I visited a small workshop that builds contest robots to order, one customer at a time. A university team has asked it for a fighting humanoid: a robot on two legs with two gripping arms and 24 driven axes. They want one this year.

An operator calls up stored moves by radio: walk, turn, punch, crouch, grab, and get up after a fall. Bouts are indoors on a flat, dry floor.

What they need:

- About 750 mm tall in a low, knees-bent stance. Mass target 9 kg.
- Their contest allows soles of at most 200 x 125 mm.
- Short peaks of 11 N m at the knee and at the hip's sideways axis, and 6 N m at the shoulder's fore-and-aft swing.
- The knee must reach 250 degrees a second, so that the robot can catch itself and get up.
- It must hold 0.3 kg in each hand with the arms straight out.
- The torso must turn at least 80 degrees to each side for a punch.
- It runs on 22.2 V lithium packs, for which the team has chargers, and must last 15 minutes at an average of 150 W. The pack is changed between bouts, without tools.
- After a restart it must know its posture without moving first.
- A stop button on the back must cut the supply to every motor. A fall on the chest or the back must neither break the robot nor strike the button.
- A damaged arm or leg must come off at the ringside with hand tools.

This is a premium machine. The team will pay for good drives, but not for tooling that a single robot would have to carry. Spare pieces must be obtainable one at a time. Processes and suppliers are open.

**Design reasoning**

**What a step, a crouch and a punch ask**

I size for a robot of 10.3 kg, the sum of my estimates for the links, although the target is 9.

On one bent leg, the knee carries 8.8 kg. With the knee bent 63 degrees and the hip over the ankle, the lever is 87 mm: 8.8 x 9.81 x 0.087 = 7.5 N m. In a step, the standing hip carries body and arms (5.1 kg at 60 mm) and the raised leg (2.6 kg at 120 mm): 6.1 N m. A level arm with its load needs about 2.7 N m at the shoulder, and both arms forward about 6.4 N m at the waist. Both are estimates.

**Where the 24 axes go**

Each leg gets six: hip turn, roll and pitch, knee, ankle pitch and roll. Each arm gets five: shoulder pitch and roll, arm twist, elbow and claw. The waist pitches and turns.

A thigh of 190 mm and a shank of 150 mm put the hip 361 mm up in the low stance. The head's top is then at about 748 mm.

Hip roll and pitch cross in one point, and so do the ankle's axes. Stacked instead, two reducers 41 mm square would add at least 41 mm at each end of the leg. The price is a block of four plates that holds one drive sideways and one behind it.

**One leg drive, ten times**

A planetary gearmotor with a 2:1 spur stage, as at the waist, gives 10 N m at only 82 degrees a second, too little of both for a leg. A size 11 strain wave reducer bears 11 N m in peaks and has its own output bearing. In line with a 40 mm motor it would be 62 mm long, but the block is 46 mm wide inside. So there the motor lies beside it and drives through a belt.

At hip and ankle the belt's 60:14 makes 429:1 in all. One 24 mN m motor holds 0.024 x 429 x 0.7 = 7.2 N m at 196 degrees a second. That suits the hip's 6.1 N m but is too slow for the knee. With 36:14 (257:1) the knee reaches 327 degrees a second, but one motor would hold only 4.3 N m. Two motors on one belt hold 8.6.

Two 3 mm dowels carry each leg drive's torque: 11 / (2 x 0.01) = 550 N each, or 78 MPa in shear. The screws only clamp. Nothing is pressed into a reducer, because the force would pass through its bearings. The dowels are pressed into the piece that lies on its flange and slide into the reducer.

**Twelve gear units for waist, arms and hip turn**

A link bolted straight to a gearmotor would load the gearhead's small bearings. So each gearmotor drives a 20:40 spur stage, and the output shaft runs in its own two bearings with a sensor on its tail. The ratios differ:

- Arm twist, elbow and hip turn: 150:1, 1.26 N m held.
- Shoulders and waist turn: 380:1, 3.19 N m.
- Waist pitch: 880:1, 6.55 N m.

Wheels that see 4 N m are hard-anodised 7075; those that see 6 or 10 N m are case-hardened steel.

Waist pitch, shoulder roll and elbow have a third bearing at the far side of their fork. Shoulder pitch and arm twist do without. So do the three upright turning axes, but these carry a leg or the torso, so their shaft is 17 mm thick and runs in two equal bearings 16 mm apart. A leg's 11 N m puts 11 / 0.016 = 690 N on each.

**A frame of plates**

Printed nylon needs no tooling, but at 1.7 GPa against 70 a 3 mm aluminium plate would become 10 mm of nylon, and heavier. The gaps between links are 4 mm. Castings need patterns. So the frame is 6061 plate, screwed edge to face.

Thin flat pieces are cut by laser, and where they need a bearing seat or pilot it is reamed afterwards. Thicker or pocketed plates, and those whose fits must stay in line, are mostly milled, as far as possible in one set-up. Shafts, hubs and fork bases are 7075. The thigh covers are bent from 5052, which takes the fold. Nylon is kept for covers, the battery box and its drawer, and the back rails, which are sintered without a mould.

**Feet within the rule**

Each sole is 110 x 180 mm. It reaches 45 mm inward and 65 mm outward from the ankle, which leaves 30 mm between the soles. A solid 4 mm plate would be heavy, and an open ribbed one would twist. I pocket the plate from above and bond a 0.5 mm lid over it to make a closed box. A 1 mm rubber frame gives the grip.

**Claws**

One servo, limited to 2 N m, turns the outer finger, and two equal acetal gears bring the inner one to meet it. A servo for each finger would add mass at the end of the arm, where the shoulder pays for it.

**Battery, stop and falls**

The pack holds 22.2 x 2.2 = 49 Wh; 150 W for 15 minutes takes 37.5. It sits in a drawer low in the chest that carries its own plug. With the left arm swung aside, two thumb screws and one pull bring it out.

The stop button opens both motor relays. Two rails on the back stand 22 mm proud and the button 16, so a flat floor meets the rails before the button. Acetal guards cover the chest.

**Wires across moving joints**

Leads from the chest to all 26 motors would crowd every joint. Twelve two-channel boards sit near their motors instead, on a four-core bus that runs from board to board. It crosses the joints in slack loops. The waist pitch motor's own lead loops beside the waist: it is about 232 mm long and needs about 218 at full turn, an estimate to be tried on the robot.

**Putting it together and taking it apart**

Bearings and dowels are pressed on the bench. Ten gear units are finished in frames of their own, and the two for the hips' turn between the pelvis plates. Each leg drive is built on its wall, and each leg on its outer plates. The legs go onto the pelvis from behind, the chest drops between the waist's cheeks, and the arms come last. An arm or leg comes off with hex keys, at its fork or yoke, once its cables are unplugged. The input bearings are bonded to the reducers' shafts and need a puller.

**Check against the brief**

- Height: met, about 748 mm with the knees bent 63 degrees; 806 mm upright.
- Mass: missed. I estimate 10.3 kg against 9. Before release the team must accept that, or 10.3 - 9 = 1.3 kg must come out of frame and drives, whose strength then has to be worked out again.
- Axes: met, 24.
- Soles: met, 110 x 180 mm.
- 11 N m at knee and hip roll: the drives reach it at their current limits (knee: 2 x 2 x 0.0155 x 257 x 0.7 = 11.2 N m), with no reserve in the reducer. To be tested, and the limits trimmed to 11.
- 6 N m at the shoulder: the drive reaches it at its current limit, which asks 6 / 2 = 3 N m of a gearhead meant for 3.5. To be tested.
- Knee speed: met at 22.2 V, about 300 degrees a second (327 at 24 V). The 19.8 V of a nearly empty pack give about 270 before losses in bridges and leads, which are to be measured.
- 0.3 kg in each hand: on paper the shoulder holds 3.19 N m for about 2.7. At the elbow the load takes 0.3 x 9.81 x 0.205 = 0.6 of 1.26 N m; the forearm's own share has to be worked out. The waist has 6.55 N m for about 6.4, too close to call before a test.
- Torso turn: the joint allows 90 degrees each way; the reach of the waist's lead is to be tested.
- Running time: 37.5 of 49 Wh is 77%, just inside the usual 80%, so a new pack has the capacity; an aged one and the average draw are to be tested.
- Pack change without tools: the drawer needs none, but the left arm hangs in front of it and must be swung aside first. Doing that by hand, through 380:1 with the power off, is to be tested.
- Posture after a restart: met. 22 axes have absolute sensors. A plain servo would leave the two claws unknown, so theirs are serial servos that report their absolute position.
- Stop button: met for the supply, missed for a safe way down. There are no brakes, so the robot folds when it is pressed, and could catch a hand under it or in its knees. Before release the leg boards must get contacts, at some cost in room and mass, that brake the leg motors through resistors when the supply drops and let it sink slowly; a dead short at full speed would overload the reducers. The resistors have to be worked out. The knee motors' driving limit of 2 A is too much here, because in braking friction no longer relieves the reducer: 2 x 2 x 0.0155 x 257 = 15.9 N m. Its 11 N m allow 11 / (2 x 0.0155 x 257) = 1.38 A in each motor, and at full speed a motor gives 22.7 V, which asks 22.7 / 1.38 = 16.4 ohm in all. But on one leg the knee could then still fold at 327 x 7.5 / 11 = 223 degrees a second, and faster as it bends further and its lever grows. So fixed resistors won't do: the contacts need a circuit that holds the current near 1.38 A as the motors slow. That brakes with 11 N m, which one leg needs at a bend of about 100 degrees; the fold beyond that has to be worked out. Friction is left out of these sums; it slows the fold, but adds to the reducer's load. How it comes down, also from one leg, is to be tested.
- Falls: to be tested.
- Stored moves: the controller has a radio, but walking, turning, grabbing and getting up aren't shown yet; they have to be programmed and tried.
- Limb change with hand tools: hex keys undo the screws that hold a limb; reaching the plugs inside thigh, upper arm and forearm at the ringside is to be tested.
- Spares: the made pieces need no tooling and can be ordered singly; whether reducers, motors and boards can too must be asked of their suppliers.
- Cost: not costed.

The model has neither of the changes named above: its leg boards still lack the braking contacts and their circuit, and its frame and drives are still those of the 10.3 kg estimate.

The weakest assumption is motor length. I allow 40 mm for the leg motors and 53 to 55 mm for the gearmotors, which is short for their ratings. Data sheets must confirm it before any plate is cut. Free dowel fits also leave play: 0.02 mm on a 10 mm radius is 0.11 degrees at the knee, and twice that at hip and ankle.

design.py (build123d, millimetres) builds the pieces and their assembly, and ends with product, the parts list, where each made piece names the folder of its shop programs. Its other words: bodies: what moves as one, the first standing still; joins: how the copies of a body hold; joints: a tree, each at 0 in the pose drawn; couples: gears, screws, belts and cables; cables: drawn only; order: each copy with the way it comes from, and how far; show: about six seconds of the product at work; yearly: how many are made in a year; spec: the ratings, loads, sizes and flows of such a product; drives: what moves each axis; tools: tool points with their payload; balances: it walks, flies, swims or balances. Part 1 of 4:

FILE: design.py
"""MYRO-II, a contest biped of screwed aluminium plate: 24 driven axes. It faces -y; its left is +x."""

import math
from collections import defaultdict

from build123d import *


SIDES = {"right": -1, "left": 1}

# ---------------------------------------------------------------- stock and fastenings; every screw but the thumb screws is set with medium threadlocker
WALL, PLATE, THIN, SHEET, FILM = 5, 3, 2, 1, 0.5
SKIN = 1  # what a lightening pocket leaves
BAR, CHEST_BAR = 7, 6  # square cross bars
LEAD = 0.3  # lead-in on seats, pilots and journals
CLEAR = {2: 2.4, 2.5: 2.9, 3: 3.4, 4: 4.5}
PITCH = {2: 0.4, 2.5: 0.45, 3: 0.5, 4: 0.7}
TAP_DEPTH = 7
SLIP = 0.04  # comes off every pilot and running pin
GRIP = 0.01  # comes off the seat of every bearing (M7); half of it goes on the journal (k5)
STANDOFF_D, STANDOFF_H = 4.2, 8  # self-clinching, M3
DOWEL, DOWEL_DEPTH = 3, 5  # ISO 2338, m6
DOWEL_TIGHT, DOWEL_FREE = DOWEL - GRIP, DOWEL + SLIP / 2

# ---------------------------------------------------------------- horns and idlers, alike on every joint
HORN_D, HORN_PCD = 28, 20
HORN_DOWELS = [(HORN_PCD / 2, 0), (-HORN_PCD / 2, 0)]  # two of a driven horn's eight places; they carry its torque
PILOT, PILOT_H = 6, 2.5
HUB_D, HUB_T, HUB_LENGTH = 26, 3, 11
JOURNAL, JOURNAL_FLAT = 8, 0.5  # the flat turns the potentiometer
JOURNAL_FIT = JOURNAL + GRIP / 2
COLLAR_D = 10  # behind every 8 mm journal: the stop for its bearing's inner ring
IDLER_D, IDLER_W, IDLER_FLANGE_D, IDLER_FLANGE_T = 16, 4, 18, 1  # F688
POT_D, POT_T, POT_ROTOR_WALL, POT_RECESS = 21, 3.5, 1.5, 1.2  # 340 degrees
POT_EAR, POT_EAR_R, POT_EAR_T = 16, 3, 1.5  # the dead band lies at the ear, outside every joint's range
GAP = 4  # from a link, and from the ring of its idler bearing, to the cheek that carries it

# ---------------------------------------------------------------- leg drive; z = 0 is the reducer's mounting face
WAVE_SIDE, WAVE_LENGTH, WAVE_PILOT, WAVE_FLANGE, WAVE_BOLT = 41, 22, 34, 7, 16.25  # size 11 strain wave unit
WAVE_CORNER = WAVE_SIDE / 2 - WAVE_BOLT
WAVE_DOWEL_DEPTH = DOWEL_DEPTH + 1  # the dowels slide into its flange, and stay off the floor of their holes
WAVE_RATIO, WAVE_EFFICIENCY = 100, 0.7
WAVE_MEAN, WAVE_PEAK = 8.9, 11  # N m that the unit bears on average and in repeated peaks
INPUT_D, INPUT_BEARING_D, INPUT_FLANGE_D, INPUT_FLANGE_T = 5, 10, 11.2, 0.6  # MF105
BRACKET_H, BRACKET_ARM = 13, {1: 12.5, 2: 14}  # by the number of motors; the knee's guard goes round its two
BELT_CENTRES, BELT_TAKE_UP, BELT_W, BELT_T, BELT_PITCH = 35, 1, 6, 0.65, 2  # GT2
SMALL_TEETH, LARGE_TEETH, KNEE_TEETH, PULLEY_W, PULLEY_LIFT = 14, 60, 36, 7.7, 4.6
SMALL_HUB_D, SMALL_HUB = 9.5, 2.8  # the small pulley has no flanges, and passes through its motor's slot
LEG_MOTOR_D, LEG_MOTOR_L, LEG_MOTOR_SHAFT = 25, 40, 3
LEG_MOTOR_TORQUE, LEG_MOTOR_RPM = 0.024, 14000  # N m continuous; 15.5 mN m an ampere
MOTOR_NOTCH = LEG_MOTOR_D + 2 * BELT_TAKE_UP + 1
ARMATURE_D, ARMATURE_L, ARMATURE_AT = 16, 22, 6
MOTOR_PILOT, MOTOR_BOLT = 10, 8.5  # face of the leg motors, two M2.5
BRACKET_BACK = WAVE_LENGTH + BRACKET_H
INPUT_END = BRACKET_BACK + PULLEY_LIFT - PLATE + PULLEY_W
WAVE_BOLTS = [(i * WAVE_BOLT, j * WAVE_BOLT) for i, j in ((1, 1), (-1, 1), (-1, -1), (1, -1))]
KNEE_FRAME, KNEE_FRAME_WALL, KNEE_FRAME_R, KNEE_WINDOW = 45, 1.8, 5, (22, 12)
GUARD_WALL, GUARD_DEPTH, GUARD_SCREWS = 1.2, 50, [(-13, 0), (0, -13)]
KEYWAY = 7  # through the shank's plate, to the screws that hold the knee's belt taut
WELL_D, WELL_FLOOR = 5.4, 2  # screw wells in the printed covers

# ---------------------------------------------------------------- gear unit; z = 0 is the frame's face, the motor lies toward +x
MODULE, PINION_TEETH, WHEEL_TEETH, BACKLASH = 0.8, 20, 40, 0.04  # greased
CENTRES = MODULE * (PINION_TEETH + WHEEL_TEETH) / 2
UNIT_W, UNIT_NEAR, UNIT_FAR, POST = 40, -20, 38, 8
FLOOR_T, FRAME_H, UNIT_H = 6, 20, 23
HORN_FACE, HORN_T = 6, 5
MAIN_BORE, MAIN_D, MAIN_SHOULDER, MAIN_BOSS, MAIN_COLLAR = 15, 24, 21.5, 28, 17.5  # 6802
TAIL_D, TAIL_SHOULDER, TAIL_BOSS, BEARING_W = 16, 13.5, 20, 5  # 688
TAIL_SEAT = FRAME_H - PLATE
HIP_BORE, HIP_D, HIP_SHOULDER, HIP_BOSS, HIP_COLLAR = 17, 26, 23.5, 29, 19.5  # two 6803 take the moments of a leg, or of the torso
MAIN_FIT, TAIL_FIT, HIP_FIT, INPUT_FIT, IDLER_FIT = (d - GRIP for d in (MAIN_D, TAIL_D, HIP_D, INPUT_BEARING_D, IDLER_D))
WHEEL_BORE, WHEEL_HUB_D, WHEEL_HUB, WHEEL_FACE = MAIN_BORE, 20, 5, 5.5
WHEEL_FILLET = 0.8  # at the foot of the hub, and in the recess
WHEEL_RECESS = 27, 3.5  # diameter and depth
HIP_HUB_D, WHEEL_LAND = 24, 0.5  # a wheel touches only the inner rings, with its lands
SHAFT_BORE = 5, 14  # lightens the tail, and ends short of the cross pin
PINION_BORE, PINION_HUB_D, PINION_HUB, PINION_FACE = 6, 12, 4, 6
PINION_COLLAR = 0.8  # bears on the inner ring of the 688 that carries the pinion's outer end
PINION_SHOULDER = PINION_FACE + PINION_HUB + PINION_COLLAR
SHAFT_FLAT = 0.5  # on the shafts of motors, gearheads and reducers
PINION_FLAT = PINION_BORE / 2 - SHAFT_FLAT + SLIP / 2
CROSS_PIN_D, CROSS_PIN_AT = 3, 9  # as long as its hub is wide; 54 MPa in the shaft at 6 N m, 89 at 10
GEARHEAD_D, GEARHEAD_L, ARM_MOTOR_D, ARM_MOTOR_L = 22, 24, 24, 29
WAIST_HEAD_D, WAIST_HEAD_L = 26, 26
GEARHEAD_PILOT, GEARHEAD_SCREW, GEARHEAD_TAP = 9, 6, 6  # face of every gearhead; the cones of four countersunk M3 take its reaction
GEARHEAD_SCREWS = [(i * GEARHEAD_SCREW, j * GEARHEAD_SCREW) for i in (1, -1) for j in (1, -1)]
ARM_MOTOR_TORQUE = 0.012  # N m continuous; 27 mN m an ampere when wound for 8,000 rpm, 18 for 12,000
# rpm of the motor, ratio and efficiency of its gearhead, and the peak in N m at the joint to which its bridge is set
GEARMOTORS = {"Gearmotor": (8000, 75, 0.7, 4), "Shoulder gearmotor": (12000, 190, 0.7, 6), "Waist gearmotor": (12000, 440, 0.62, 10)}
GEAR_SETS = {"waist pitch": ("Waist gearmotor", "Output wheel"), "waist yaw": ("Shoulder gearmotor", "Yaw wheel"),
             "shoulder pitch": ("Shoulder gearmotor", "Output wheel"), "shoulder roll": ("Shoulder gearmotor", "Output wheel"),
             "arm twist": ("Gearmotor", "Arm wheel"), "elbow": ("Gearmotor", "Arm wheel"), "hip yaw": ("Gearmotor", "Hip wheel")}
CASE_R, CASE_WALL, CASE_ENDS, CASE_SCREWS = 17, 1, (7, 21), [(10, 12.5), (10, -12.5)]
POST_X, POST_Y, SIDE_HOLE = (UNIT_NEAR + POST / 2, UNIT_FAR - POST / 2), (UNIT_W - POST) / 2, 8
POSTS = [(x, y) for x in POST_X for y in (POST_Y, -POST_Y)]
LID_SCREWS, LID_DOWELS = POSTS[::3], POSTS[1:3]
FACE_HOLES = [(POST_X[0], 9), (POST_X[0], -9), (UNIT_FAR - 3, 0)]
FORK_HALF = 44  # half the room between two cheeks
UNIT_FACE = FORK_HALF - HORN_FACE
IDLER_WALL_T, IDLER_WALL_FAR, IDLER_WALL_HOLES, IDLER_WALL_TAP = WALL, 11, (-14, 6), WALL / 2
IDLER_WALL_FACE = FORK_HALF - GAP - IDLER_FLANGE_T - IDLER_WALL_T
# Where a unit and its idler wall are screwed to a link: (toward the motor, toward the horn) from the joint's centre
UNIT_SCREWS = [(x, UNIT_FACE - SIDE_HOLE) for x in POST_X]
WALL_SCREWS = [(x, -IDLER_WALL_FACE - IDLER_WALL_TAP) for x in IDLER_WALL_HOLES]

# ---------------------------------------------------------------- forks, yokes and feet
CHEEK_W, CHEEK_SCREWS, CHEEK_LIP = 45, (-18, -6, 6, 18), 1
FORK_REACH, WAIST_REACH, YOKE_REACH, YOKE_LIP = 46, 40, 63, 3
CHEEK_RIB, YOKE_HOLES = 6, {22: [(0, 28), (0, 59)]}
CHEEK_GROOVE = 17.8, 6.6  # radius and width of the pocket round the free end
YOKE_DOWELS = [(k * 12, YOKE_REACH - WALL / 2) for k in (1, -1)]  # between the rear cheek's screws; they carry the hip roll torque
LEDGE_H, LEDGE_T = 3, 1  # inside each waist cheek, under the fork's base
UPRIGHT_H, FOOT_BLOCK, SOLE_SCREW = 73, (7, 12), 12
SOLE_W, SOLE_L, SOLE_INNER, SOLE_CORNER = 110, 180, 45, 3  # as much toe as heel about the ankle
SOLE_T, SOLE_SKIN, SOLE_LID, SOLE_RIM, SOLE_RIB = 4, 0.8, 0.5, 4, 2  # a closed box, which the roll drive twists
TOE_PLATE = 19  # the height of the band under the front upright's screws
TREAD = 18  # the width of the rubber round the sole

# ---------------------------------------------------------------- cross block of hip and ankle
BLOCK_HALF, BLOCK_H, BLOCK_FRONT, BLOCK_REAR, BLOCK_SCREW = 23, 50, -26, 68, 21  # inner faces
SPACER_T, SPACER_HOLE = 8, 6.5
HIP_HORN_D, HIP_HORN_WINDOW = 26, 9
YOKE_FRONT, YOKE_REAR = BLOCK_FRONT - WALL - GAP, BLOCK_REAR + WAVE_FLANGE + SPACER_T
BLOCK_SCREWS = [(y, k * BLOCK_SCREW) for y in (BLOCK_FRONT - WALL / 2, BLOCK_REAR + WALL / 2) for k in (1, -1)]
BLOCK_HOLES = [(-24.5, 7), (-24.5, -7)]
PITCH_FACE = BLOCK_HALF + WAVE_FLANGE
PITCH_PIN_D, PITCH_PIN_COLLAR = 17, GAP - IDLER_FLANGE_T
PIN_DOWEL = (6, 0)  # clocks a pitch pin to its limb, so that the flat for the potentiometer looks aft
BLOCK_WINDOW, BLOCK_BRACE = (21, 66, 20), 3  # from, to and half its height; the brace across it carries the roll torque

# ---------------------------------------------------------------- legs
HIP_X, THIGH, SHANK = 60, 190, 150
THIGH_HALF, THIGH_R, THIGH_NOSE = 45, 27, 4
SHANK_HALF = THIGH_HALF - GAP - PLATE
COVER_TOP, COVER_H, COVER_FLANGES, COVER_PLAY, BAR_HOLE = 61, 86, (13, 42), 0.3, 25
COVER_WINDOW, COVER_WINDOWS = 31, [(i * 18, j * 17) for i in (1, -1) for j in (1, -1)]  # under the label
THIGH_BARS = [(7.5 - THIGH_R, -COVER_TOP - SHEET - BAR / 2), (7.5 - THIGH_R, -COVER_TOP - COVER_H + SHEET + BAR / 2)]
COVER_TAB, COVER_RELIEF, TAB_SCREW = (41, 12.5), 1.5, 16  # on each side two more screws stand in a row with those of the bars
COVER_SCREWS = [(THIGH_BARS[0][0], k * TAB_SCREW - COVER_TOP - COVER_H / 2) for k in (1, -1)]
THIGH_SPACERS = [(20, -50), (20, -138)]
THIGH_BOARD, THIGH_CLIP = (0, -102), (20, -66)
THIGH_HOLES = {38: [(-2, -35)], 40: [(0, -103)], 22: [(0, -68), (0, -136)], 24: [(0, -162)],
               9: [(x, z) for x in (-19.5, 19.5) for z in (-12, 1, -152, -171, -184, -197)] + [(0, 19), (0, -211)],
               8: [(k * x, z) for k in (1, -1) for x, z in ((12.5, 14.5), (12, -209))]}
THIGH_INNER_HOLES = {8: [(18, -78), (-18, -77), (18, -127)]}
SHANK_FRONT, SHANK_REAR, KNEE_R = 30, 22, 28
SHIN_TOP, SHIN_H, SHIN_ROWS, SHIN_PITCH, SHIN_SLOT, SHIN_SLOT_X = 43, 67, 6, 8.5, (25, 5), 18.5
SHANK_BARS = [(THIN + BAR / 2 - SHANK_FRONT, -SHIN_TOP - BAR / 2), (THIN + BAR / 2 - SHANK_FRONT, -SHIN_TOP - SHIN_H + BAR / 2)]
SHANK_BOARD = (1, -68)
SHANK_HOLES = {20: [(1, -39.5), (1, -97.5)], 17: [(8, -58.8), (8, -78.2), (-16, -58.8), (-16, -78.2)], 28: [(-2, -124)]}
SPACER_D, SLIM_SPACER_D = 7, 6
LEG_LABEL, ARM_LABEL = (84, 80), (80, 78)

# ---------------------------------------------------------------- pelvis and waist
PELVIS_Z, PELVIS_W, PELVIS_FRONT, PELVIS_REAR = YOKE_REACH + HORN_FACE, 206, -43, 47
PELVIS_GAP, YAW_SWING = UNIT_H - 2 * PLATE, 20  # the yaw motors stand 20 degrees behind the hip line
HIP_EAR = 40  # the ears of their potentiometers are turned forward, clear of the waist's cheeks
PELVIS_BAR_L, PELVIS_BAR_Y, PELVIS_BAR_SCREW, PELVIS_BAR_DOWEL = 174, -40, 48, 83
PELVIS_SPACERS = [(k * x, y) for k in (1, -1) for x, y in ((95, -37), (95, 41))]
WEB_X, WEB_SCREWS, WEB_DOWEL, WEB_LAND, WEB_SKIN = 43, (-31, 30), 23, 4, 1.5  # beside each hip, a web takes the shear between the plates
PELVIS_SCREWS = PELVIS_SPACERS + [(k * x, y) for k in (1, -1) for x, y in ((PELVIS_BAR_SCREW, PELVIS_BAR_Y), *((WEB_X, y) for y in WEB_SCREWS))]
PELVIS_DOWELS = [(k * PELVIS_BAR_DOWEL, PELVIS_BAR_Y) for k in (1, -1)]  # they keep the seats of the two plates in line
WEB_DOWELS = [(k * WEB_X, WEB_DOWEL) for k in (1, -1)]
WAIST_BASE_H = 8
WAIST_Z = PELVIS_Z + UNIT_H + WAIST_BASE_H + UNIT_W / 2
WAIST_SCREWS = [(-v, -u) for u, v in UNIT_SCREWS + WALL_SCREWS]

# ---------------------------------------------------------------- chest and head
CHEST_W, CHEST_D, CHEST_H, SHOULDER_Z = 198, 120, 136, 94
CHEST_IN, CHEST_BACK, CHEST_TOP = CHEST_W / 2 - THIN, CHEST_D / 2 - SHEET, CHEST_H - THIN
CHEST_BAR_Y, CHEST_BAR_Z = CHEST_BACK - CHEST_BAR / 2, (PLATE + CHEST_BAR / 2, CHEST_TOP - CHEST_BAR / 2)
PANEL_SCREW = 44
PANEL_SCREWS = [(k * PANEL_SCREW, z) for k in (1, -1) for z in CHEST_BAR_Z] + [(0, CHEST_BAR_Z[1])]
DECK_SCREW, NECK_SCREW, RAIL_SCREW = 80, 14, 36  # the rear bars are held beside the rails too
DECK_SCREWS = [(i * x, j * CHEST_BAR_Y) for i in (1, -1) for x, j in ((DECK_SCREW, 1), (DECK_SCREW, -1), (RAIL_SCREW, 1))]
TOP_SCREWS = DECK_SCREWS + [(i * NECK_SCREW, j * CHEST_BAR_Y) for i in (1, -1) for j in (1, -1)]
VENT_W, VENT_PITCH, VENT_RIB, VENT_END, VENT_FIRST = 9, 12, 6, 48, 19  # in the top
CHEST_WINDOW = (98, 48, 17)  # height of its middle, width, height
WINDOW_LAP, WINDOW_RECESS = 3, (28, 12, 5)  # of the cover behind it
GUARD_HALF = [(0, 13), (39.5, 63), (39.5, 14), (64.5, 14), (64.5, 123), (39, 123), (0, 74.5)]
GUARD_T = 1.5
GUARD_WINDOW = [(0, 22), (35, 66), (35, 82), (13, 82), (0, 66)]  # half of it, in the sheet behind the guard
GUARD_SCREWS_AT = [(k * x, z) for k in (1, -1) for x, z in ((45, 82), (52, 24))]
STRIP_X, STRIP_W, STRIP_H, STRIP_SCREWS = 86.5, 23, 130, (-47, -3, 41)
CHEST_MID = (PLATE + CHEST_TOP) / 2
GROMMET_HOLE, GROMMET_BORE, GROMMET_D = 12, 9, 15  # every plug passes the hole; the grommets are slit, and go in after
ARM_GROMMET, WAIST_GROMMET = (75, 12), (-62, -12)
LEG_GROMMET, HIP_GROMMET, PELVIS_GROMMET = (44, 43), (68, 43), (13, 33)
TOP_GROMMETS = [(k * ARM_GROMMET[0], ARM_GROMMET[1]) for k in (1, -1)]
FLOOR_GROMMETS = [WAIST_GROMMET, *((k * x, y) for k in (1, -1) for x, y in (LEG_GROMMET, HIP_GROMMET))]
BATTERY, BATTERY_X, BATTERY_Y, PAD_T, PAD_FITTED = (137, 28, 44), -10, -36, 2, 1.4
BOX_WALL, BOX_INSIDE, BOX_FOOT = 1.2, (29.4, 48), 3.5  # the pack's drawer slides out of this box through the left side
TRAY_T, TRAY_PLAY, PLUG_POST = 1.5, 0.3, 3
PACK_END, TRAY_END = BATTERY_X + BATTERY[0] / 2, BATTERY_X - BATTERY[0] / 2 - PAD_FITTED
BOX_END, BOX_FLOOR = TRAY_END - TRAY_T, PLATE + BOX_FOOT + BOX_WALL
BOX_SCREWS, BOX_VENTS = [(-88, BATTERY_Y), (62, -15)], [(-76, -28), (24, 44), (68, 92)]
SOCKET, SOCKET_FLANGE, SOCKET_SCREW, PLUG_OUT, PLUG_IN = (8.5, 16, 12), (28, 3), 11, 10, 6  # XT60I, both halves for panels
SOCKET_X, SOCKET_Z, SOCKET_HOOD = PACK_END + PLUG_POST + SOCKET_FLANGE[1] - PLUG_OUT, 61.5, (9, 6)  # its mouth; the hood's length, and its rise over the axis
SOCKET_SCREWS = [(0, k * SOCKET_SCREW) for k in (1, -1)]
PACK_LEADS, DRAWER_H = 33.5, 59
DOOR_T, DOOR_LAP, DOOR_SCREWS = 2.5, 1.5, [(-13, 13), (-13, 33)]
FINGER_HOLE, FINGER_ROOM = (22, 24), 15  # in the door, and behind it
RAIL_W, RAIL_H, RAIL_FOOT, RAIL_RIB = 9, 22, 3, 3  # they take a fall on the back, and stand above the stop button
RAIL_END, RAIL_RELIEF, RAIL_WELL, RAIL_PITCH = 10, 2, 6.4, 18
FLOOR_BOARDS = [(k * 55, 14.5) for k in SIDES.values()]
FLOOR_WINDOWS = [((35, -14), 32, 12), ((84, -16), 20, 16), ((87, 14.5), 14, 22), ((18, 45), 30, 12), ((86, 43), 16, 12)]
SHOULDER_BOARD, POWER_AT, CONTROL_AT = (74, 95), (0, 95), (-57, 44)
STOP_AT, SWITCH_AT, STOP_THREAD, SWITCH_HOLE = (25, 46), (70, 46), 16, (19.2, 12.9)
STOP_DEPTH, SWITCH_DEPTH, TAB_X = 26, 17, 3.5  # to the ends of their two tabs
HEAD_W, HEAD_D, HEAD_CORNER, HEAD_WALL, HEAD_FRONT, NECK_H = 74, 28, 14, 1.5, -12, 14
STAR_TIP, STAR_ROOT, STAR_TIP_R = 33, 7.5, 0.8  # round tips
NECK_Y = HEAD_FRONT + HEAD_D / 2

# ---------------------------------------------------------------- boards: length, width
MOTOR_BOARD, POWER_BOARD, CONTROL_BOARD = (60, 40), (104, 62), (76, 36)
BOARD_T, BOARD_EDGE, BOARD_HOLE, BOARD_CORNER = 1.6, 4, 3.2, 2
BUS_PORTS, MOTOR_PORTS, SERVO_PORT = [(-9, 16), (9, 16)], [(-10.7, -16), (10.7, -16)], (-25.5, -6.8)
ARM_OUTLET, LEG_OUTLET, BATTERY_PORT = (23, -12), (38, -12), (0, 6)  # the left outlets; both stand beside the waist's motor
LOGIC_PORT, STOP_PORT, SWITCH_PORT = (-48, 9), (48, 3), (48, 13)
CONTROL_PORT, HEAT_PORT = (22, -13), (8, -13)

# ---------------------------------------------------------------- arms and claws
SHOULDER_X = CHEST_IN + HORN_FACE + FORK_REACH
ARM_TOP, ARM_LENGTH, ARM_FRONT_L, ARM_CLIP = 24, 128, 76, (22, -18)
ARM_SCREWS = [(-v, -u) for u, v in UNIT_SCREWS + WALL_SCREWS] + [(-x, SIDE_HOLE - ARM_LENGTH) for x in POST_X]
ARM_HOLES = {34: [(-11, 1)], 24: [(20, 7), (-8, -32)], 36: [(-10, -65), (-10, -104)], 12: [(-31, -18), (-30.5, -45.5), (-31, -84.5), (11, -84.5), (13, -45.5)]}
FOREARM_W, FOREARM_TOP, FOREARM_L = 82, 30, 160
FOREARM_SCREWS = [(v, -u) for u, v in UNIT_SCREWS + WALL_SCREWS]
FOREARM_EDGE, FOREARM_END = -IDLER_WALL_FACE - IDLER_WALL_TAP, -124
FOREARM_SPACERS = [(0, FOREARM_END), (FOREARM_EDGE, -56)]
FOREARM_EDGE_HOLES, FOREARM_END_SLOT = [(FOREARM_EDGE, z) for z in (-69, -82, -95)], (20, 4.5)
FOREARM_POCKETS = [(5, 38, -127, -111), (-38, 3, -120.5, -104), (-11, 3, -110, -82)]  # behind, from and to
FOREARM_SLOT_W, FOREARM_SLOT_PITCH, FOREARM_SLOTS = 7, 13.5, (-61, 36)  # their middle and length
FOREARM_WINDOW = ((-3, -7), 54, 64, 5)  # under the label
FOREARM_BOARD = (-12, -72)
CLAW_MODULE, CLAW_TEETH, CLAW_Z, CLAW_FACE, CLAW_HUB_D, CLAW_HUB, CLAW_PLAY = 1.5, 26, -95, 5, 26, 4, 0.5
CLAW_SEAT = CLAW_HUB_D + 0.1
CLAW_PIN_D, CLAW_PIN_HEAD, CLAW_PIN_BORE = 12, 15, (8, 6.5)  # greased, and hollow from its head
CLAW_WASHER = 4.3, 12, 1  # ISO 7093
CLAW_X = CLAW_MODULE * CLAW_TEETH / 2
CLAW_GEAR_Y = CLAW_PLAY - UNIT_W / 2
FRONT_FINGER_Y, REAR_FINGER_Y = CLAW_GEAR_Y - CLAW_HUB, UNIT_W / 2 - IDLER_FLANGE_T + IDLER_W + GAP
INNER_FINGER_T = 5  # it stands alone against the braced pair
FINGER_W, FINGER_ROOT, FINGER_LEGS, FINGER_BEND = 23, 14, (57, 68, 55, 15), 45
FINGER_HOLES = [(0, 29, 12), (0, 46, 14), (1, 13, 16), (1, 32, 16), (1, 51, 16), (2, 10.5, 13), (2, 27.5, 13), (2, 44.5, 13), (3, 15, 16)]  # leg, along it, diameter
SERVO, SERVO_OFFSET, SERVO_EARS, SERVO_EAR_AT, SERVO_HORN_T = (40, 20, 24), 10, (48, 10), (5, 7.5), 4  # low-profile standard servo
SERVO_HORN_TOP = CLAW_PLAY + SERVO_HORN_T
SERVO_Y = CLAW_GEAR_Y + CLAW_FACE + SERVO_HORN_TOP
SERVO_POSTS = [(CLAW_X, CLAW_Z + SERVO_OFFSET + k * SERVO_EARS[0] / 2) for k in (1, -1)]
SERVO_SCREWS = [(x + k * SERVO_EARS[1] / 2, z) for x, z in SERVO_POSTS for k in (1, -1)]
SERVO_POST_W, SERVO_ARCH = 16, (5, 14)  # the servo's lead leaves through the arch

# ---------------------------------------------------------------- cables
BUS_D, POWER_D, LEAD_D, SERVO_LEAD_D, WIRE_D = 5, 4.5, 3.5, 1.5, 1.5  # the servo's lead is flat, and this is its thickness
LEAD_AT = 5  # where a lead leaves its motor, from the rear
JST, XT30, XT60 = (6, 10), (10, 14), (10, 24)  # above the board: the top of the socket, and of the mated plug
XH_PITCH, XT60_PITCH = 2.5, 7.2
CLIP_REACH, CLIP_W, CLIP_T = 8, 7, 1
CLIP_R, TWIN_CLIP_R = BUS_D / 2 + CLIP_T, LEAD_D + CLIP_T  # for a bus cable, and for two leads side by side
KNEE_CLIP, SHANK_CLIP, BLOCK_CLIP, GUARD_CLIP = (-17, -129), (15, -109), (26, 19), 12  # on each side of knee, ankle and hip

# ---------------------------------------------------------------- pose and ranges; 0 is upright with the arms hanging
HIP_BEND, KNEE_BEND = 14, 63
POSE = {"waist pitch": 6, "waist yaw": -3,
        "right hip yaw": 0, "left hip yaw": 8,
        "right shoulder pitch": -26, "right shoulder roll": 12, "right arm twist": 7, "right elbow": 44, "right claw": 38,
        "left shoulder pitch": 1, "left shoulder roll": 11, "left arm twist": 0, "left elbow": 3, "left claw": 26}
POSE |= {f"{side} {joint}": angle for side in SIDES
         for joint, angle in (("hip pitch", HIP_BEND), ("knee", KNEE_BEND), ("ankle pitch", KNEE_BEND - HIP_BEND))}
RANGES = {"waist pitch": (-20, 25), "waist yaw": (-90, 90), "shoulder pitch": (-150, 150), "shoulder roll": (-5, 120),
          "arm twist": (-90, 90), "elbow": (0, 120), "claw": (25, 75), "hip yaw": (-30, 30), "hip roll": (-15, 45),
          "hip pitch": (-30, 100), "knee": (0, 130), "ankle pitch": (-40, 65), "ankle roll": (-30, 30)}
HIP_HEIGHT = SHEET + SOLE_T + SOLE_LID + UPRIGHT_H + SHANK * math.cos(math.radians(KNEE_BEND - HIP_BEND)) + THIGH * math.cos(math.radians(HIP_BEND))

X, Y, Z, O = Vector(1, 0, 0), Vector(0, 1, 0), Vector(0, 0, 1), Vector(0, 0, 0)
ON_BASE = (Align.CENTER, Align.CENTER, Align.MIN)


# ================================================================ sketches and features that many pieces share
def polar(r, angle, centre=(0, 0)):
    return centre[0] + r * math.cos(math.radians(angle)), centre[1] + r * math.sin(math.radians(angle))


def horn_holes(count=8, start=45):
    return [polar(HORN_PCD / 2, start + k * 360 / count) for k in range(count)]


def horn_screws():
    """The six places of a driven horn that its dowels leave."""
    return [p for k, p in enumerate(horn_holes(), 1) if k % 4]


def moved(points, by):
    return [(x + by[0], y + by[1]) for x, y in points]


def board_holes(size, centre=(0, 0), upright=False):
    a, b = (v / 2 - BOARD_EDGE for v in (size[::-1] if upright else size))
    return moved([(a, b), (-a, b), (-a, -b), (a, -b)], centre)


def hull(*circles):
    """The outline that a band takes round circles (x, y, r), given counter-clockwise."""
    pairs = list(zip(circles, circles[1:] + circles[:1]))
    normals = [math.degrees(math.atan2(b[1] - a[1], b[0] - a[0]) - math.acos((a[2] - b[2]) / math.dist(a[:2], b[:2]))) for a, b in pairs]
    edges = []
    for (a, b), before, normal in zip(pairs, normals[-1:] + normals[:-1], normals):
        sweep = (normal - before) % 360
        edges.append(Edge.make_three_point_arc(*(polar(a[2], before + sweep * k / 2, a) for k in range(3))))
        edges.append(Edge.make_line(polar(a[2], normal, a), polar(b[2], normal, b)))
    return Face(Wire(edges))


def gear_outline(teeth, module=MODULE):
    """Involute teeth of 20 degrees, the first on +x."""
    pitch = module * teeth / 2
    base, root, tip = pitch * math.cos(math.radians(20)), pitch - 1.25 * module, pitch + module
    involute = lambda r: math.tan(a := math.acos(min(base / r, 1))) - a
    half = lambda r: math.degrees((math.pi * module / 2 - BACKLASH) / (2 * pitch) + involute(pitch) - involute(r))
    flank, step, edges = (max(base, root), pitch, tip), 360 / teeth, []
    for at in (k * step for k in range(teeth)):
        for k in (-1, 1):
            edges.append(Edge.make_three_point_arc(*(polar(r, at + k * half(r)) for r in flank)))
            if base > root:
                edges.append(Edge.make_line(polar(root, at + k * half(root)), polar(base, at + k * half(root))))
        edges.append(Edge.make_three_point_arc(*(polar(tip, at + k * half(tip)) for k in (-1, 0, 1))))
        edges.append(Edge.make_three_point_arc(polar(root, at + half(root)), polar(root, at + step / 2), polar(root, at + step - half(root))))
    return Face(Wire(edges))


def stepped(start, *lands):
    """The outline (r, z) of a turned piece from z = start up, each land as (diameter, where it ends); outer corners get a lead-in."""
    points, sizes = [], [0, *(d for d, _ in lands), 0]
    for k, (d, end) in enumerate(lands):
        r = d / 2
        points += [(max(r - LEAD, sizes[k] / 2), start), (r, start + LEAD)] if d > sizes[k] else [(r, start)]
        points += [(r, end - LEAD), (r - LEAD, end)] if d > sizes[k + 2] else [(r, end)]
        start = end
    return points


def section(outline):
    """Half the section of a round piece, closed along its axis."""
    points = [(0, outline[0][1]), *outline, (0, outline[-1][1])]
    points = [p for p, before in zip(points, [None, *points]) if p != before]
    return Face(Wire.make_polygon([(r, 0, z) for r, z in points]))


def frame(at=O, z=Z, x=None):
    return Plane(at, x_dir=x or (Y if abs(Vector(z).X) > 0.5 else X), z_dir=z).location


def drill(d, points):
    with Locations(*points):
        Hole(d / 2)


def lighten(table):
    for d, points in table.items():
        drill(d, points)


def countersink(size, points, z, way=Z):
    with Locations(*(frame((*p, z), way) for p in points)):
        CounterSinkHole(CLEAR[size] / 2, 1.12 * size, counter_sink_angle=90)


def tap(size, points, way, depth=TAP_DEPTH):
    """Blind tapped holes that open toward way, with the tap drill's run-on and point."""
    core, end = (size - PITCH[size]) / 2, depth + 3 * PITCH[size]
    tool = Solid.revolve(section([(0, -end - 0.6 * core), (core, -end), (core, -depth), (size / 2, -depth), (size / 2, 0)]), 360, Axis.Z)
    with Locations(*(frame(p, way) for p in points)):
        add(tool, mode=Mode.SUBTRACT)


def dowel_seat(points, way):
    """Blind reamed holes that open toward way, with the drill's run-on and point."""
    core, end = (DOWEL - 0.2) / 2, DOWEL_DEPTH + 1
    outline = [(0, -end - 0.6 * core), (core, -end), (core, -DOWEL_DEPTH), (DOWEL_TIGHT / 2, -DOWEL_DEPTH), (DOWEL_TIGHT / 2, 0)]
    tool = Solid.revolve(section(outline), 360, Axis.Z)
    with Locations(*(frame(p, way) for p in points)):
        add(tool, mode=Mode.SUBTRACT)


def blind_bore(d, depth, at, way):
    """A drilled hole that opens toward way, with the drill's point."""
    tool = Solid.revolve(section([(0, -depth - 0.3 * d), (d / 2, -depth), (d / 2, 0)]), 360, Axis.Z)
    with Locations(frame(at, way)):
        add(tool, mode=Mode.SUBTRACT)


def cross_drill(d, points, way, depth):
    with Locations(*(frame(p, way) for p in points)):
        Cylinder(d / 2, depth, align=(Align.CENTER, Align.CENTER, Align.MAX), mode=Mode.SUBTRACT)


def seat(d, points, way, depth):
    """Bores with a lead-in at the mouth, which opens toward way."""
    tool = Solid.revolve(section([(d / 2, -depth), (d / 2, -LEAD), (d / 2 + LEAD, 0)]), 360, Axis.Z)
    with Locations(*(frame(p, way) for p in points)):
        add(tool, mode=Mode.SUBTRACT)


def flat(d, depth, start, end):
    """A flat on the +x side of a shaft."""
    with Locations((d / 2 - depth, 0, start)):
        Box(d, d, end - start, align=(Align.MIN, Align.CENTER, Align.MIN), mode=Mode.SUBTRACT)


def reamed(d, centre, *faces):
    """A fit through a plate, with a lead-in on the faces at these heights; a plate that is turned over for the other side has two."""
    drill(d, [centre])
    for z in faces:
        seat(d, [(*centre, z)], Z if z else -Z, 2 * LEAD)


def horn_face(centre, screws, *faces, dowel=DOWEL_FREE):
    """Where a driven horn is screwed on: its screws, its two dowels and its pilot."""
    drill(CLEAR[3], moved(screws, centre))
    drill(dowel, moved(HORN_DOWELS, centre))
    reamed(PILOT, centre, *faces)


def hub_face(centre, count, *faces):
    drill(CLEAR[3], moved(horn_holes(count), centre))
    reamed(PILOT, centre, *faces)


def window(centre, width, height, radius):
    """A rounded opening, in a sketch."""
    with Locations(centre):
        RectangleRounded(width, height, radius, mode=Mode.SUBTRACT)


def panel(x0, x1, y0, y1, radius=1):
    """A rounded rectangle between its edges, in a sketch."""
    with Locations(((x0 + x1) / 2, (y0 + y1) / 2)):
        RectangleRounded(x1 - x0, y1 - y0, radius)


def corners(sketch, *points):
    return [v for v in sketch.vertices() if any(math.dist((v.X, v.Y), p) < 0.01 for p in points)]


# ================================================================ turned pieces
SHAFT_END = -UNIT_H - POT_T - 0.5
WHEEL_AT = -FLOOR_T - WHEEL_HUB - WHEEL_FACE
SHAFT_OUTLINE = stepped(SHAFT_END, (JOURNAL_FIT, -TAIL_SEAT), (COLLAR_D, WHEEL_AT + WHEEL_RECESS[1]), (WHEEL_BORE - SLIP, -FLOOR_T), (MAIN_BORE + GRIP / 2, -1),
                        (MAIN_COLLAR, HORN_FACE - HORN_T), (HORN_D, HORN_FACE), (PILOT - SLIP, HORN_FACE + PILOT_H))
HIP_SHAFT_OUTLINE = stepped(SHAFT_END, (JOURNAL_FIT, -TAIL_SEAT - BEARING_W), (HIP_BORE + GRIP / 2, -1),
                            (HIP_COLLAR, HORN_FACE - HORN_T), (HORN_D, HORN_FACE), (PILOT - SLIP, HORN_FACE + PILOT_H))
HUB_OUTLINE = stepped(-PILOT_H, (PILOT - SLIP, 0), (HUB_D, HUB_T), (COLLAR_D, GAP), (JOURNAL_FIT, HUB_LENGTH))
HORN_SPACER_OUTLINE = stepped(0, (HUB_D, SPACER_T), (PILOT - SLIP, SPACER_T + PILOT_H))
NECK_OUTLINE = stepped(0, (HORN_D, NECK_H))
WHEEL_OUTLINE = stepped(0, (MODULE * (WHEEL_TEETH + 2), WHEEL_FACE), (WHEEL_HUB_D, WHEEL_FACE + WHEEL_HUB - WHEEL_LAND), (MAIN_COLLAR, WHEEL_FACE + WHEEL_HUB))
HIP_WHEEL_OUTLINE = stepped(-WHEEL_LAND, (HIP_COLLAR, 0), (MODULE * (WHEEL_TEETH + 2), WHEEL_FACE), (HIP_HUB_D, WHEEL_FACE + WHEEL_HUB - WHEEL_LAND),
                            (HIP_COLLAR, WHEEL_FACE + WHEEL_HUB))
PINION_OUTLINE = stepped(0, (MODULE * (PINION_TEETH + 2), PINION_FACE), (PINION_HUB_D, PINION_FACE + PINION_HUB), (COLLAR_D, PINION_SHOULDER),
                         (JOURNAL_FIT, PINION_SHOULDER + BEARING_W))
CLAW_GEAR_OUTLINE = stepped(0, (CLAW_MODULE * (CLAW_TEETH + 2), CLAW_FACE), (CLAW_HUB_D, CLAW_FACE + CLAW_HUB))
CLAW_PIN_L = CLAW_PLAY + CLAW_FACE + CLAW_HUB + INNER_FINGER_T + 0.1
CLAW_PIN_OUTLINE = stepped(-PILOT_H, (PILOT - SLIP, 0), (CLAW_PIN_D - SLIP, CLAW_PIN_L), (CLAW_PIN_HEAD, CLAW_PIN_L + 1.5))
WHEEL_PIN_AT = -WHEEL_AT - CROSS_PIN_AT
HUB_FLAT_AT = GAP + IDLER_W
PIN_TAP, NECK_BORE = 9, 14
HIP_PIN_L, ANKLE_PIN_L = THIGH_HALF - PITCH_FACE, SHANK_HALF - PITCH_FACE
HIP_HORN_OUTLINE = stepped(0, (HIP_HORN_D, HIP_PIN_L), (PILOT - SLIP, HIP_PIN_L + PILOT_H))
SERVO_POST_L = UNIT_W / 2 - SERVO_Y - SERVO_EAR_AT[1]
FINGER_SPACER_L = REAR_FINGER_Y - FRONT_FINGER_Y


def pitch_pin_outline(length):
    return stepped(-PILOT_H, (PILOT - SLIP, 0), (PITCH_PIN_D, length), (COLLAR_D, length + PITCH_PIN_COLLAR), (JOURNAL_FIT, length + PITCH_PIN_COLLAR + IDLER_W))


def horn_shaft(outline, through, across):
    with BuildPart() as shaft:
        revolve(section(outline), Axis.Z)
        cross_drill(3, [(*p, HORN_FACE) for p in horn_screws()], Z, through)
        cross_drill(DOWEL_TIGHT, [(*p, HORN_FACE) for p in HORN_DOWELS], Z, HORN_FACE + 1)
        cross_drill(CROSS_PIN_D, [(0, across, -CROSS_PIN_AT)], Y, 2 * across)
        flat(JOURNAL, JOURNAL_FLAT, SHAFT_END, -UNIT_H)
        blind_bore(*SHAFT_BORE, (0, 0, SHAFT_END), -Z)
    return shaft.part


def make_output_shaft():
    return horn_shaft(SHAFT_OUTLINE, HORN_T, WHEEL_BORE)


def make_hip_shaft():
    """The horn's holes run on through its collar."""
    return horn_shaft(HIP_SHAFT_OUTLINE, HORN_FACE + 1, HIP_BORE)


def toothed_wheel(outline):
    with BuildPart() as wheel:
        revolve(section(outline), Axis.Z)
        fillet(wheel.edges().filter_by_position(Axis.Z, WHEEL_FACE, WHEEL_FACE).sort_by(SortBy.LENGTH)[0], WHEEL_FILLET)
        extrude(gear_outline(WHEEL_TEETH), WHEEL_FACE + WHEEL_HUB, dir=Z, both=True, mode=Mode.INTERSECT)
    return wheel.part


def make_output_wheel():
    d, depth = WHEEL_RECESS
    with BuildPart() as wheel:
        add(toothed_wheel(WHEEL_OUTLINE))
        seat(WHEEL_BORE, [(0, 0, WHEEL_FACE + WHEEL_HUB)], Z, WHEEL_FACE + WHEEL_HUB)
        cross_drill(d, [O], -Z, depth)
        fillet(wheel.edges().filter_by_position(Axis.Z, depth, depth).sort_by(SortBy.LENGTH)[-1], WHEEL_FILLET)
        cross_drill(CROSS_PIN_D, [(0, WHEEL_HUB_D / 2, WHEEL_PIN_AT)], Y, WHEEL_HUB_D)
    return wheel.part


def make_arm_wheel():
    return make_output_wheel()


def make_hip_wheel():
    """Its lands bear on the inner rings of both bearings, and pass the leg's thrust on."""
    with BuildPart() as wheel:
        add(toothed_wheel(HIP_WHEEL_OUTLINE))
        seat(HIP_BORE + SLIP / 2, [(0, 0, WHEEL_FACE + WHEEL_HUB)], Z, WHEEL_LAND + WHEEL_FACE + WHEEL_HUB)
        cross_drill(CROSS_PIN_D, [(0, HIP_HUB_D / 2, WHEEL_PIN_AT)], Y, HIP_HUB_D)
    return wheel.part


def make_yaw_wheel():
    """The waist's yaw unit has the shaft and bearings of a hip, and this wheel of steel."""
    return make_hip_wheel()


def make_pinion():
    with BuildPart() as pinion:
        revolve(section(PINION_OUTLINE), Axis.Z)
        extrude(gear_outline(PINION_TEETH), PINION_SHOULDER + BEARING_W, dir=Z, mode=Mode.INTERSECT)
        with BuildSketch():  # the bore has the flat of the gearhead's shaft, which carries the torque
            Circle(PINION_BORE / 2)
            with Locations((PINION_FLAT, 0)):
                Rectangle(PINION_BORE, PINION_BORE, align=(Align.MIN, Align.CENTER), mode=Mode.SUBTRACT)
        extrude(amount=PINION_SHOULDER + BEARING_W, mode=Mode.SUBTRACT)
        cross_drill(2.5, [(PINION_HUB_D / 2, 0, PINION_FACE + PINION_HUB / 2)], X, PINION_HUB_D / 2)
    return pinion.part


def make_claw_gear():
    with BuildPart() as gear:
        revolve(section(CLAW_GEAR_OUTLINE), Axis.Z)
        extrude(gear_outline(CLAW_TEETH, CLAW_MODULE), CLAW_FACE + CLAW_HUB, dir=Z, mode=Mode.INTERSECT)
        drill(CLAW_PIN_D, [(0, 0)])
        countersink(3, horn_holes(4, 0), 0, -Z)
    return gear.part


def make_idler_hub():
    with BuildPart() as hub:
        revolve(section(HUB_OUTLINE), Axis.Z)
        drill(3, horn_holes())
        flat(JOURNAL, JOURNAL_FLAT, HUB_FLAT_AT, HUB_LENGTH)
    return hub.part


def horn_stand(outline):
    """Stands between a reducer's flange and its link, passes pilot and screws on, and holds the dowels of both."""
    with BuildPart() as stand:
        revolve(section(outline), Axis.Z)
        seat(PILOT, [O], -Z, PILOT_H + 1)
        cross_drill(PILOT - 0.2, [O], -Z, PILOT_H + 2)
        drill(CLEAR[3], horn_holes(4))
        drill(DOWEL_TIGHT, HORN_DOWELS)
    return stand.part

def make_horn_spacer():
    with BuildPart() as stand:
        add(horn_stand(HORN_SPACER_OUTLINE))
        drill(SPACER_HOLE, [(0, k * (HORN_PCD / 2 - 1.5)) for k in (1, -1)])
    return stand.part


def make_hip_horn():
    """Two cross holes leave four posts between its flanges."""
    with BuildPart() as horn:
        add(horn_stand(HIP_HORN_OUTLINE))
        for way in (X, Y):
            cross_drill(HIP_HORN_WINDOW, [way * HIP_HORN_D / 2 + Z * HIP_PIN_L / 2], way, HIP_HORN_D)
    return horn.part


def pitch_pin(length):
    """Its collar turns the potentiometer, and reaches through it to the bearing."""
    with BuildPart() as pin:
        revolve(section(pitch_pin_outline(length)), Axis.Z)
        tap(4, [(0, 0, -PILOT_H)], -Z, PIN_TAP)
        dowel_seat([(*PIN_DOWEL, 0)], -Z)
        flat(COLLAR_D, JOURNAL_FLAT, length + LEAD, length + PITCH_PIN_COLLAR)
    return pin.part


def make_hip_pin():
    return pitch_pin(HIP_PIN_L)


def make_ankle_pin():
    return pitch_pin(ANKLE_PIN_L)


def make_claw_pin():
    with BuildPart() as pin:
        revolve(section(CLAW_PIN_OUTLINE), Axis.Z)
        tap(4, [(0, 0, -PILOT_H)], -Z, PIN_TAP)
        blind_bore(*CLAW_PIN_BORE, (0, 0, CLAW_PIN_OUTLINE[-1][1]), Z)
    return pin.part


def spacer(d, length):
    """A round spacer with M3 at both ends; a short one is tapped through."""
    with BuildPart() as rod:
        revolve(section(stepped(0, (d, length))), Axis.Z)
        if length < 20:
            drill(3, [(0, 0)])
        else:
            tap(3, [O], -Z)
            tap(3, [(0, 0, length)], Z)
    return rod.part


def make_thigh_spacer():
    return spacer(SLIM_SPACER_D, 2 * THIGH_HALF)


def make_pelvis_spacer():
    return spacer(SPACER_D, PELVIS_GAP)


def make_forearm_spacer():
    return spacer(SPACER_D, UNIT_W)


def make_servo_post():
    """A bridge under one ear of the servo; y is up from the forearm's back."""
    width, height = SERVO_ARCH
    with BuildPart() as post:
        with BuildSketch():
            panel(-SERVO_POST_W / 2, SERVO_POST_W / 2, 0, SERVO_POST_L, 0.5)
            SlotOverall(2 * height, width, rotation=90, mode=Mode.SUBTRACT)
        extrude(amount=WALL)
        for y, way in ((0, -Y), (SERVO_POST_L, Y)):
            tap(3, [(k * SERVO_EARS[1] / 2, y, WALL / 2) for k in (1, -1)], way)
    return post.part


def make_finger_spacer():
    return spacer(SLIM_SPACER_D, FINGER_SPACER_L)


def make_neck():
    with BuildPart() as neck:
        revolve(section(NECK_OUTLINE), Axis.Z)
        drill(NECK_BORE, [(0, 0)])
        drill(CLEAR[3], horn_holes())
    return neck.part


# ================================================================ gear unit
def bearing_seat(fit, shoulder, points, z, way):
    seat(fit, [(*p, z) for p in points], way, BEARING_W)
    drill(shoulder, points)


def turned_to(points, angle, centre):
    return [polar(math.hypot(*p), angle + math.degrees(math.atan2(p[1], p[0])), centre) for p in points]


def lid_holes(centre, angle, z, inward, ear=0):
    """What a lid takes: the gearhead's face, countersunk from the inside at z, and the screws of case and potentiometer."""
    for d, points in ((GEARHEAD_PILOT, [(CENTRES, 0)]), (2.5, CASE_SCREWS), (2, [polar(-POT_EAR, ear)])):
        drill(d, turned_to(points, angle, centre))
    countersink(3, turned_to(moved(GEARHEAD_SCREWS, (CENTRES, 0)), angle, centre), z, inward)


def gear_frame(fit, shoulder):
    with BuildPart() as body:
        with BuildSketch():
            panel(UNIT_NEAR, UNIT_FAR, -UNIT_W / 2, UNIT_W / 2)
        extrude(amount=-FRAME_H)
        with BuildSketch(Plane.XY.offset(-FLOOR_T)) as room:  # leaves four posts, with windows between them
            with Locations((sum(POST_X) / 2, 0)):
                Rectangle(POST_X[1] - POST_X[0] - POST, 2 * UNIT_W)
                Rectangle(4 * UNIT_W, UNIT_W - 2 * POST)
            fillet(corners(room, *[(x + k * POST / 2, j * (POST_Y - POST / 2)) for x, k in zip(POST_X, (1, -1)) for j in (1, -1)]), 3)
        extrude(amount=-FRAME_H, mode=Mode.SUBTRACT)
        bearing_seat(fit, shoulder, [(0, 0)], -FLOOR_T, -Z)
        bearing_seat(TAIL_FIT, TAIL_SHOULDER, [(CENTRES, 0)], -FLOOR_T, -Z)
        drill(3, FACE_HOLES)
        tap(2.5, [(*p, -FRAME_H) for p in LID_SCREWS], -Z, 6)
        dowel_seat([(*p, -FRAME_H) for p in LID_DOWELS], -Z)
        for k in (1, -1):
            cross_drill(3, [(x, k * UNIT_W / 2, -SIDE_HOLE) for x in POST_X], k * Y, POST + 0.5)
    return body.part


def make_gear_frame():
    with BuildPart() as body:
        add(gear_frame(MAIN_FIT, MAIN_SHOULDER))
        with BuildSketch(Plane.XY.offset(-SKIN)) as pockets:  # on each side of the bearings' bosses
            with Locations((sum(POST_X) / 2, 0)):
                Rectangle(POST_X[1] - POST_X[0] - POST, UNIT_W - 3)
            add(hull((0, 0, TAIL_BOSS / 2), (CENTRES, 0, TAIL_BOSS / 2)), mode=Mode.SUBTRACT)
            Circle(MAIN_BOSS / 2, mode=Mode.SUBTRACT)
            fillet(pockets.vertices().filter_by(lambda v: abs(v.X - CENTRES) > 1), 2.1)
        extrude(amount=SKIN - FLOOR_T, mode=Mode.SUBTRACT)
    return body.part


def make_yaw_frame():
    """The torso stands on this frame, whose floor is left solid."""
    return gear_frame(HIP_FIT, HIP_SHOULDER)


def gear_lid(fit, shoulder, boss, holes=()):
    with BuildPart() as lid:
        with BuildSketch(Plane.XY.offset(-UNIT_H)):
            panel(UNIT_NEAR, UNIT_FAR, -UNIT_W / 2, UNIT_W / 2)
        extrude(amount=PLATE)
        with Locations((0, 0, -FRAME_H)):
            Cylinder(boss / 2, FRAME_H - TAIL_SEAT, align=ON_BASE)
        bearing_seat(fit, shoulder, [(0, 0)], -TAIL_SEAT, Z)
        lid_holes((0, 0), 0, -FRAME_H, Z)
        lighten({7: [(x, k * y) for x, y in ((17.5, 15), (26, 15), *holes) for k in (1, -1)]})
        countersink(2.5, LID_SCREWS, -UNIT_H, -Z)
        drill(DOWEL_FREE, LID_DOWELS)
    return lid.part


def make_gear_lid():
    return gear_lid(TAIL_FIT, TAIL_SHOULDER, TAIL_BOSS, ((-5, 15), (3.5, 15), (-14.5, 7)))


def make_yaw_lid():
    return gear_lid(HIP_FIT, HIP_SHOULDER, HIP_BOSS)


def wells(points, base, top):
    """Tubes down which a driver reaches the screws of a printed cover."""
    with Locations(*((*p, base) for p in points)):
        Cylinder(WELL_D / 2 + 1.2, top - base, align=ON_BASE)
    cross_drill(WELL_D, [(*p, top) for p in points], Z, top - base - WELL_FLOOR)
    drill(CLEAR[2.5], points)


def gear_case(opening, grow=0):
    ends = CASE_ENDS[0], CASE_ENDS[1] + grow
    with BuildPart() as case:
        extrude(hull(*((x, 0, CASE_R) for x in ends)), GEARHEAD_L, dir=Z)
        fillet(case.edges().group_by(Axis.Z)[-1], 1)
        extrude(hull(*((x, 0, CASE_R - CASE_WALL) for x in ends)), GEARHEAD_L - CASE_WALL, dir=Z, mode=Mode.SUBTRACT)
        wells(CASE_SCREWS, 0, GEARHEAD_L)
        drill(opening + 0.8, [(CENTRES, 0)])
        Cylinder(POT_D / 2 + 2, POT_T + 2, align=ON_BASE, mode=Mode.SUBTRACT)  # arch over the potentiometer and its lead
    return case.part


def make_gear_case():
    return gear_case(ARM_MOTOR_D)


def make_waist_case():
    return gear_case(WAIST_HEAD_D, (WAIST_HEAD_D - ARM_MOTOR_D) / 2)


def make_idler_wall():
    """The bearing's flange lies on its outer face, at z = IDLER_WALL_T."""
    with BuildPart() as wall:
        with BuildSketch():
            panel(UNIT_NEAR, IDLER_WALL_FAR, -UNIT_W / 2, UNIT_W / 2)
        extrude(amount=IDLER_WALL_T)
        seat(IDLER_FIT, [(0, 0, IDLER_WALL_T)], Z, IDLER_WALL_T)
        lighten({8: [(-4.5, 14.5), (-4.5, -14.5)], 7: [(-15, 4.5), (-15, -4.5)]})
        for k in (1, -1):
            tap(3, [(x, k * UNIT_W / 2, IDLER_WALL_TAP) for x in IDLER_WALL_HOLES], k * Y)
    return wall.part


# ================================================================ leg drive
def bracket_outline(arms, grow=0):
    """Round the reducer's back, with one arm on +x, or a second on +y, for the motors."""
    posts = [(x, y, WAVE_CORNER + grow) for x, y in WAVE_BOLTS]
    motors = [(*polar(BELT_CENTRES, 90 * k), BRACKET_ARM[arms] + grow) for k in range(arms)]
    return hull(*motors, *posts[arms - 1:])


def bracket(arms, holes):
    with BuildPart() as body:
        extrude(bracket_outline(arms), PLATE, dir=Z)
        with Locations(*WAVE_BOLTS):
            Cylinder(SLIM_SPACER_D / 2, BRACKET_H, align=ON_BASE)
        for k in range(arms):
            with BuildSketch(Plane.XY.rotated((0, 0, 90 * k))):  # slots: the motor slides to tension its belt
                with Locations((BELT_CENTRES, 0)):
                    SlotCenterToCenter(2 * BELT_TAKE_UP, MOTOR_PILOT + 0.2)
                    with Locations((0, MOTOR_BOLT), (0, -MOTOR_BOLT)):
                        SlotCenterToCenter(2 * BELT_TAKE_UP, CLEAR[2.5])
            extrude(amount=PLATE, mode=Mode.SUBTRACT)
        seat(INPUT_FIT, [O], -Z, PLATE)
        drill(3, WAVE_BOLTS)
        lighten(holes)
    return body.part


def make_motor_bracket():
    return bracket(1, {11: [polar(13, a) for a in (90, 180, 270)], 14: [(15.5, 0)], 9: [(24.5, 10.5), (24.5, -10.5)]})


def make_knee_bracket():
    return bracket(2, {14: [(16, 0), (0, 16)], 10: [(27, 18), (18, 27)], 9: [(7.5, -13), (-13, 7.5), (-8.5, -8.5), (25, -11), (-11, 25)], 2.5: GUARD_SCREWS})


def make_knee_frame():
    """A length of square tube."""
    inside = KNEE_FRAME - 2 * KNEE_FRAME_WALL
    with BuildPart() as collar:
        with BuildSketch():
            RectangleRounded(KNEE_FRAME, KNEE_FRAME, KNEE_FRAME_R)
            window((0, 0), inside, inside, KNEE_FRAME_R - KNEE_FRAME_WALL)
        extrude(amount=WAVE_LENGTH)
        for way in (-X, -Y):
            with BuildSketch(Plane((0, 0, WAVE_LENGTH / 2), x_dir=way.cross(Z), z_dir=way)):
                RectangleRounded(*KNEE_WINDOW, 2.5)
            extrude(amount=inside, mode=Mode.SUBTRACT)
    return collar.part


def make_knee_guard():
    depth = GUARD_DEPTH - WAVE_LENGTH - 0.2
    with BuildPart() as guard:
        extrude(bracket_outline(2, 0.5 + GUARD_WALL), depth, dir=Z)
        fillet(guard.edges().group_by(Axis.Z)[-1], 1)
        extrude(bracket_outline(2, 0.5), depth - GUARD_WALL, dir=Z, mode=Mode.SUBTRACT)
        wells(GUARD_SCREWS, BRACKET_H - 0.2, depth)
        drill(MOTOR_NOTCH, [(BELT_CENTRES, 0), (0, BELT_CENTRES)])
        with BuildSketch(Plane((*polar(GUARD_CLIP, 45), depth + CLIP_R), x_dir=Y - X, z_dir=X + Y)):  # the bus cable snaps into this clip
            with Locations((0, -0.6)):
                Rectangle(2 * CLIP_R + 0.4, 2 * CLIP_R - 0.6)
            Circle(BUS_D / 2, mode=Mode.SUBTRACT)
            Rectangle(BUS_D - 0.8, BUS_D, align=(Align.CENTER, Align.MIN), mode=Mode.SUBTRACT)
        extrude(amount=CLIP_W / 2, both=True)
    return guard.part


def reducer_face(turn, *faces):
    reamed(WAVE_PILOT, (0, 0), *faces)
    drill(CLEAR[3], [polar(WAVE_BOLT * math.sqrt(2), turn + a) for a in (45, 135, 225, 315)])


def block_side():
    front, rear, half = BLOCK_WINDOW
    slope = math.atan2(2 * half, rear - front)
    with BuildSketch() as windows:
        with Locations(((front + rear) / 2, 0)):
            Rectangle(rear - front, 2 * half)
            Rectangle(2 * rear, BLOCK_BRACE, rotation=-math.degrees(slope), mode=Mode.SUBTRACT)
        fillet(windows.vertices(), 4)
    with BuildSketch() as side:
        panel(BLOCK_FRONT - WALL - 1.5, BLOCK_REAR + WALL + 1.5, -BLOCK_H / 2, BLOCK_H / 2)
        add(windows.sketch, mode=Mode.SUBTRACT)
    return side.sketch


def make_block_outer_plate():
    with BuildPart() as plate:
        extrude(block_side(), PLATE)
        drill(MOTOR_NOTCH, [(0, BELT_CENTRES)])  # the pitch motor lies in this notch
        reducer_face(0, 0, PLATE)
        drill(9, BLOCK_HOLES)
        drill(3, [BLOCK_CLIP])
        drill(CLEAR[3], BLOCK_SCREWS)
    return plate.part


def make_block_inner_plate():
    with BuildPart() as plate:
        extrude(block_side(), PLATE)
        reamed(IDLER_FIT, (0, 0), 0, PLATE)
        lighten({13: [(i * 12.5, j * 14) for i in (1, -1) for j in (1, -1)], 9: BLOCK_HOLES})
        drill(2, [(-POT_EAR, 0)])
        drill(CLEAR[3], BLOCK_SCREWS)
    return plate.part


def block_wall_taps():
    for k in (1, -1):
        tap(3, [(k * BLOCK_HALF, j * BLOCK_SCREW, WALL / 2) for j in (1, -1)], k * X)
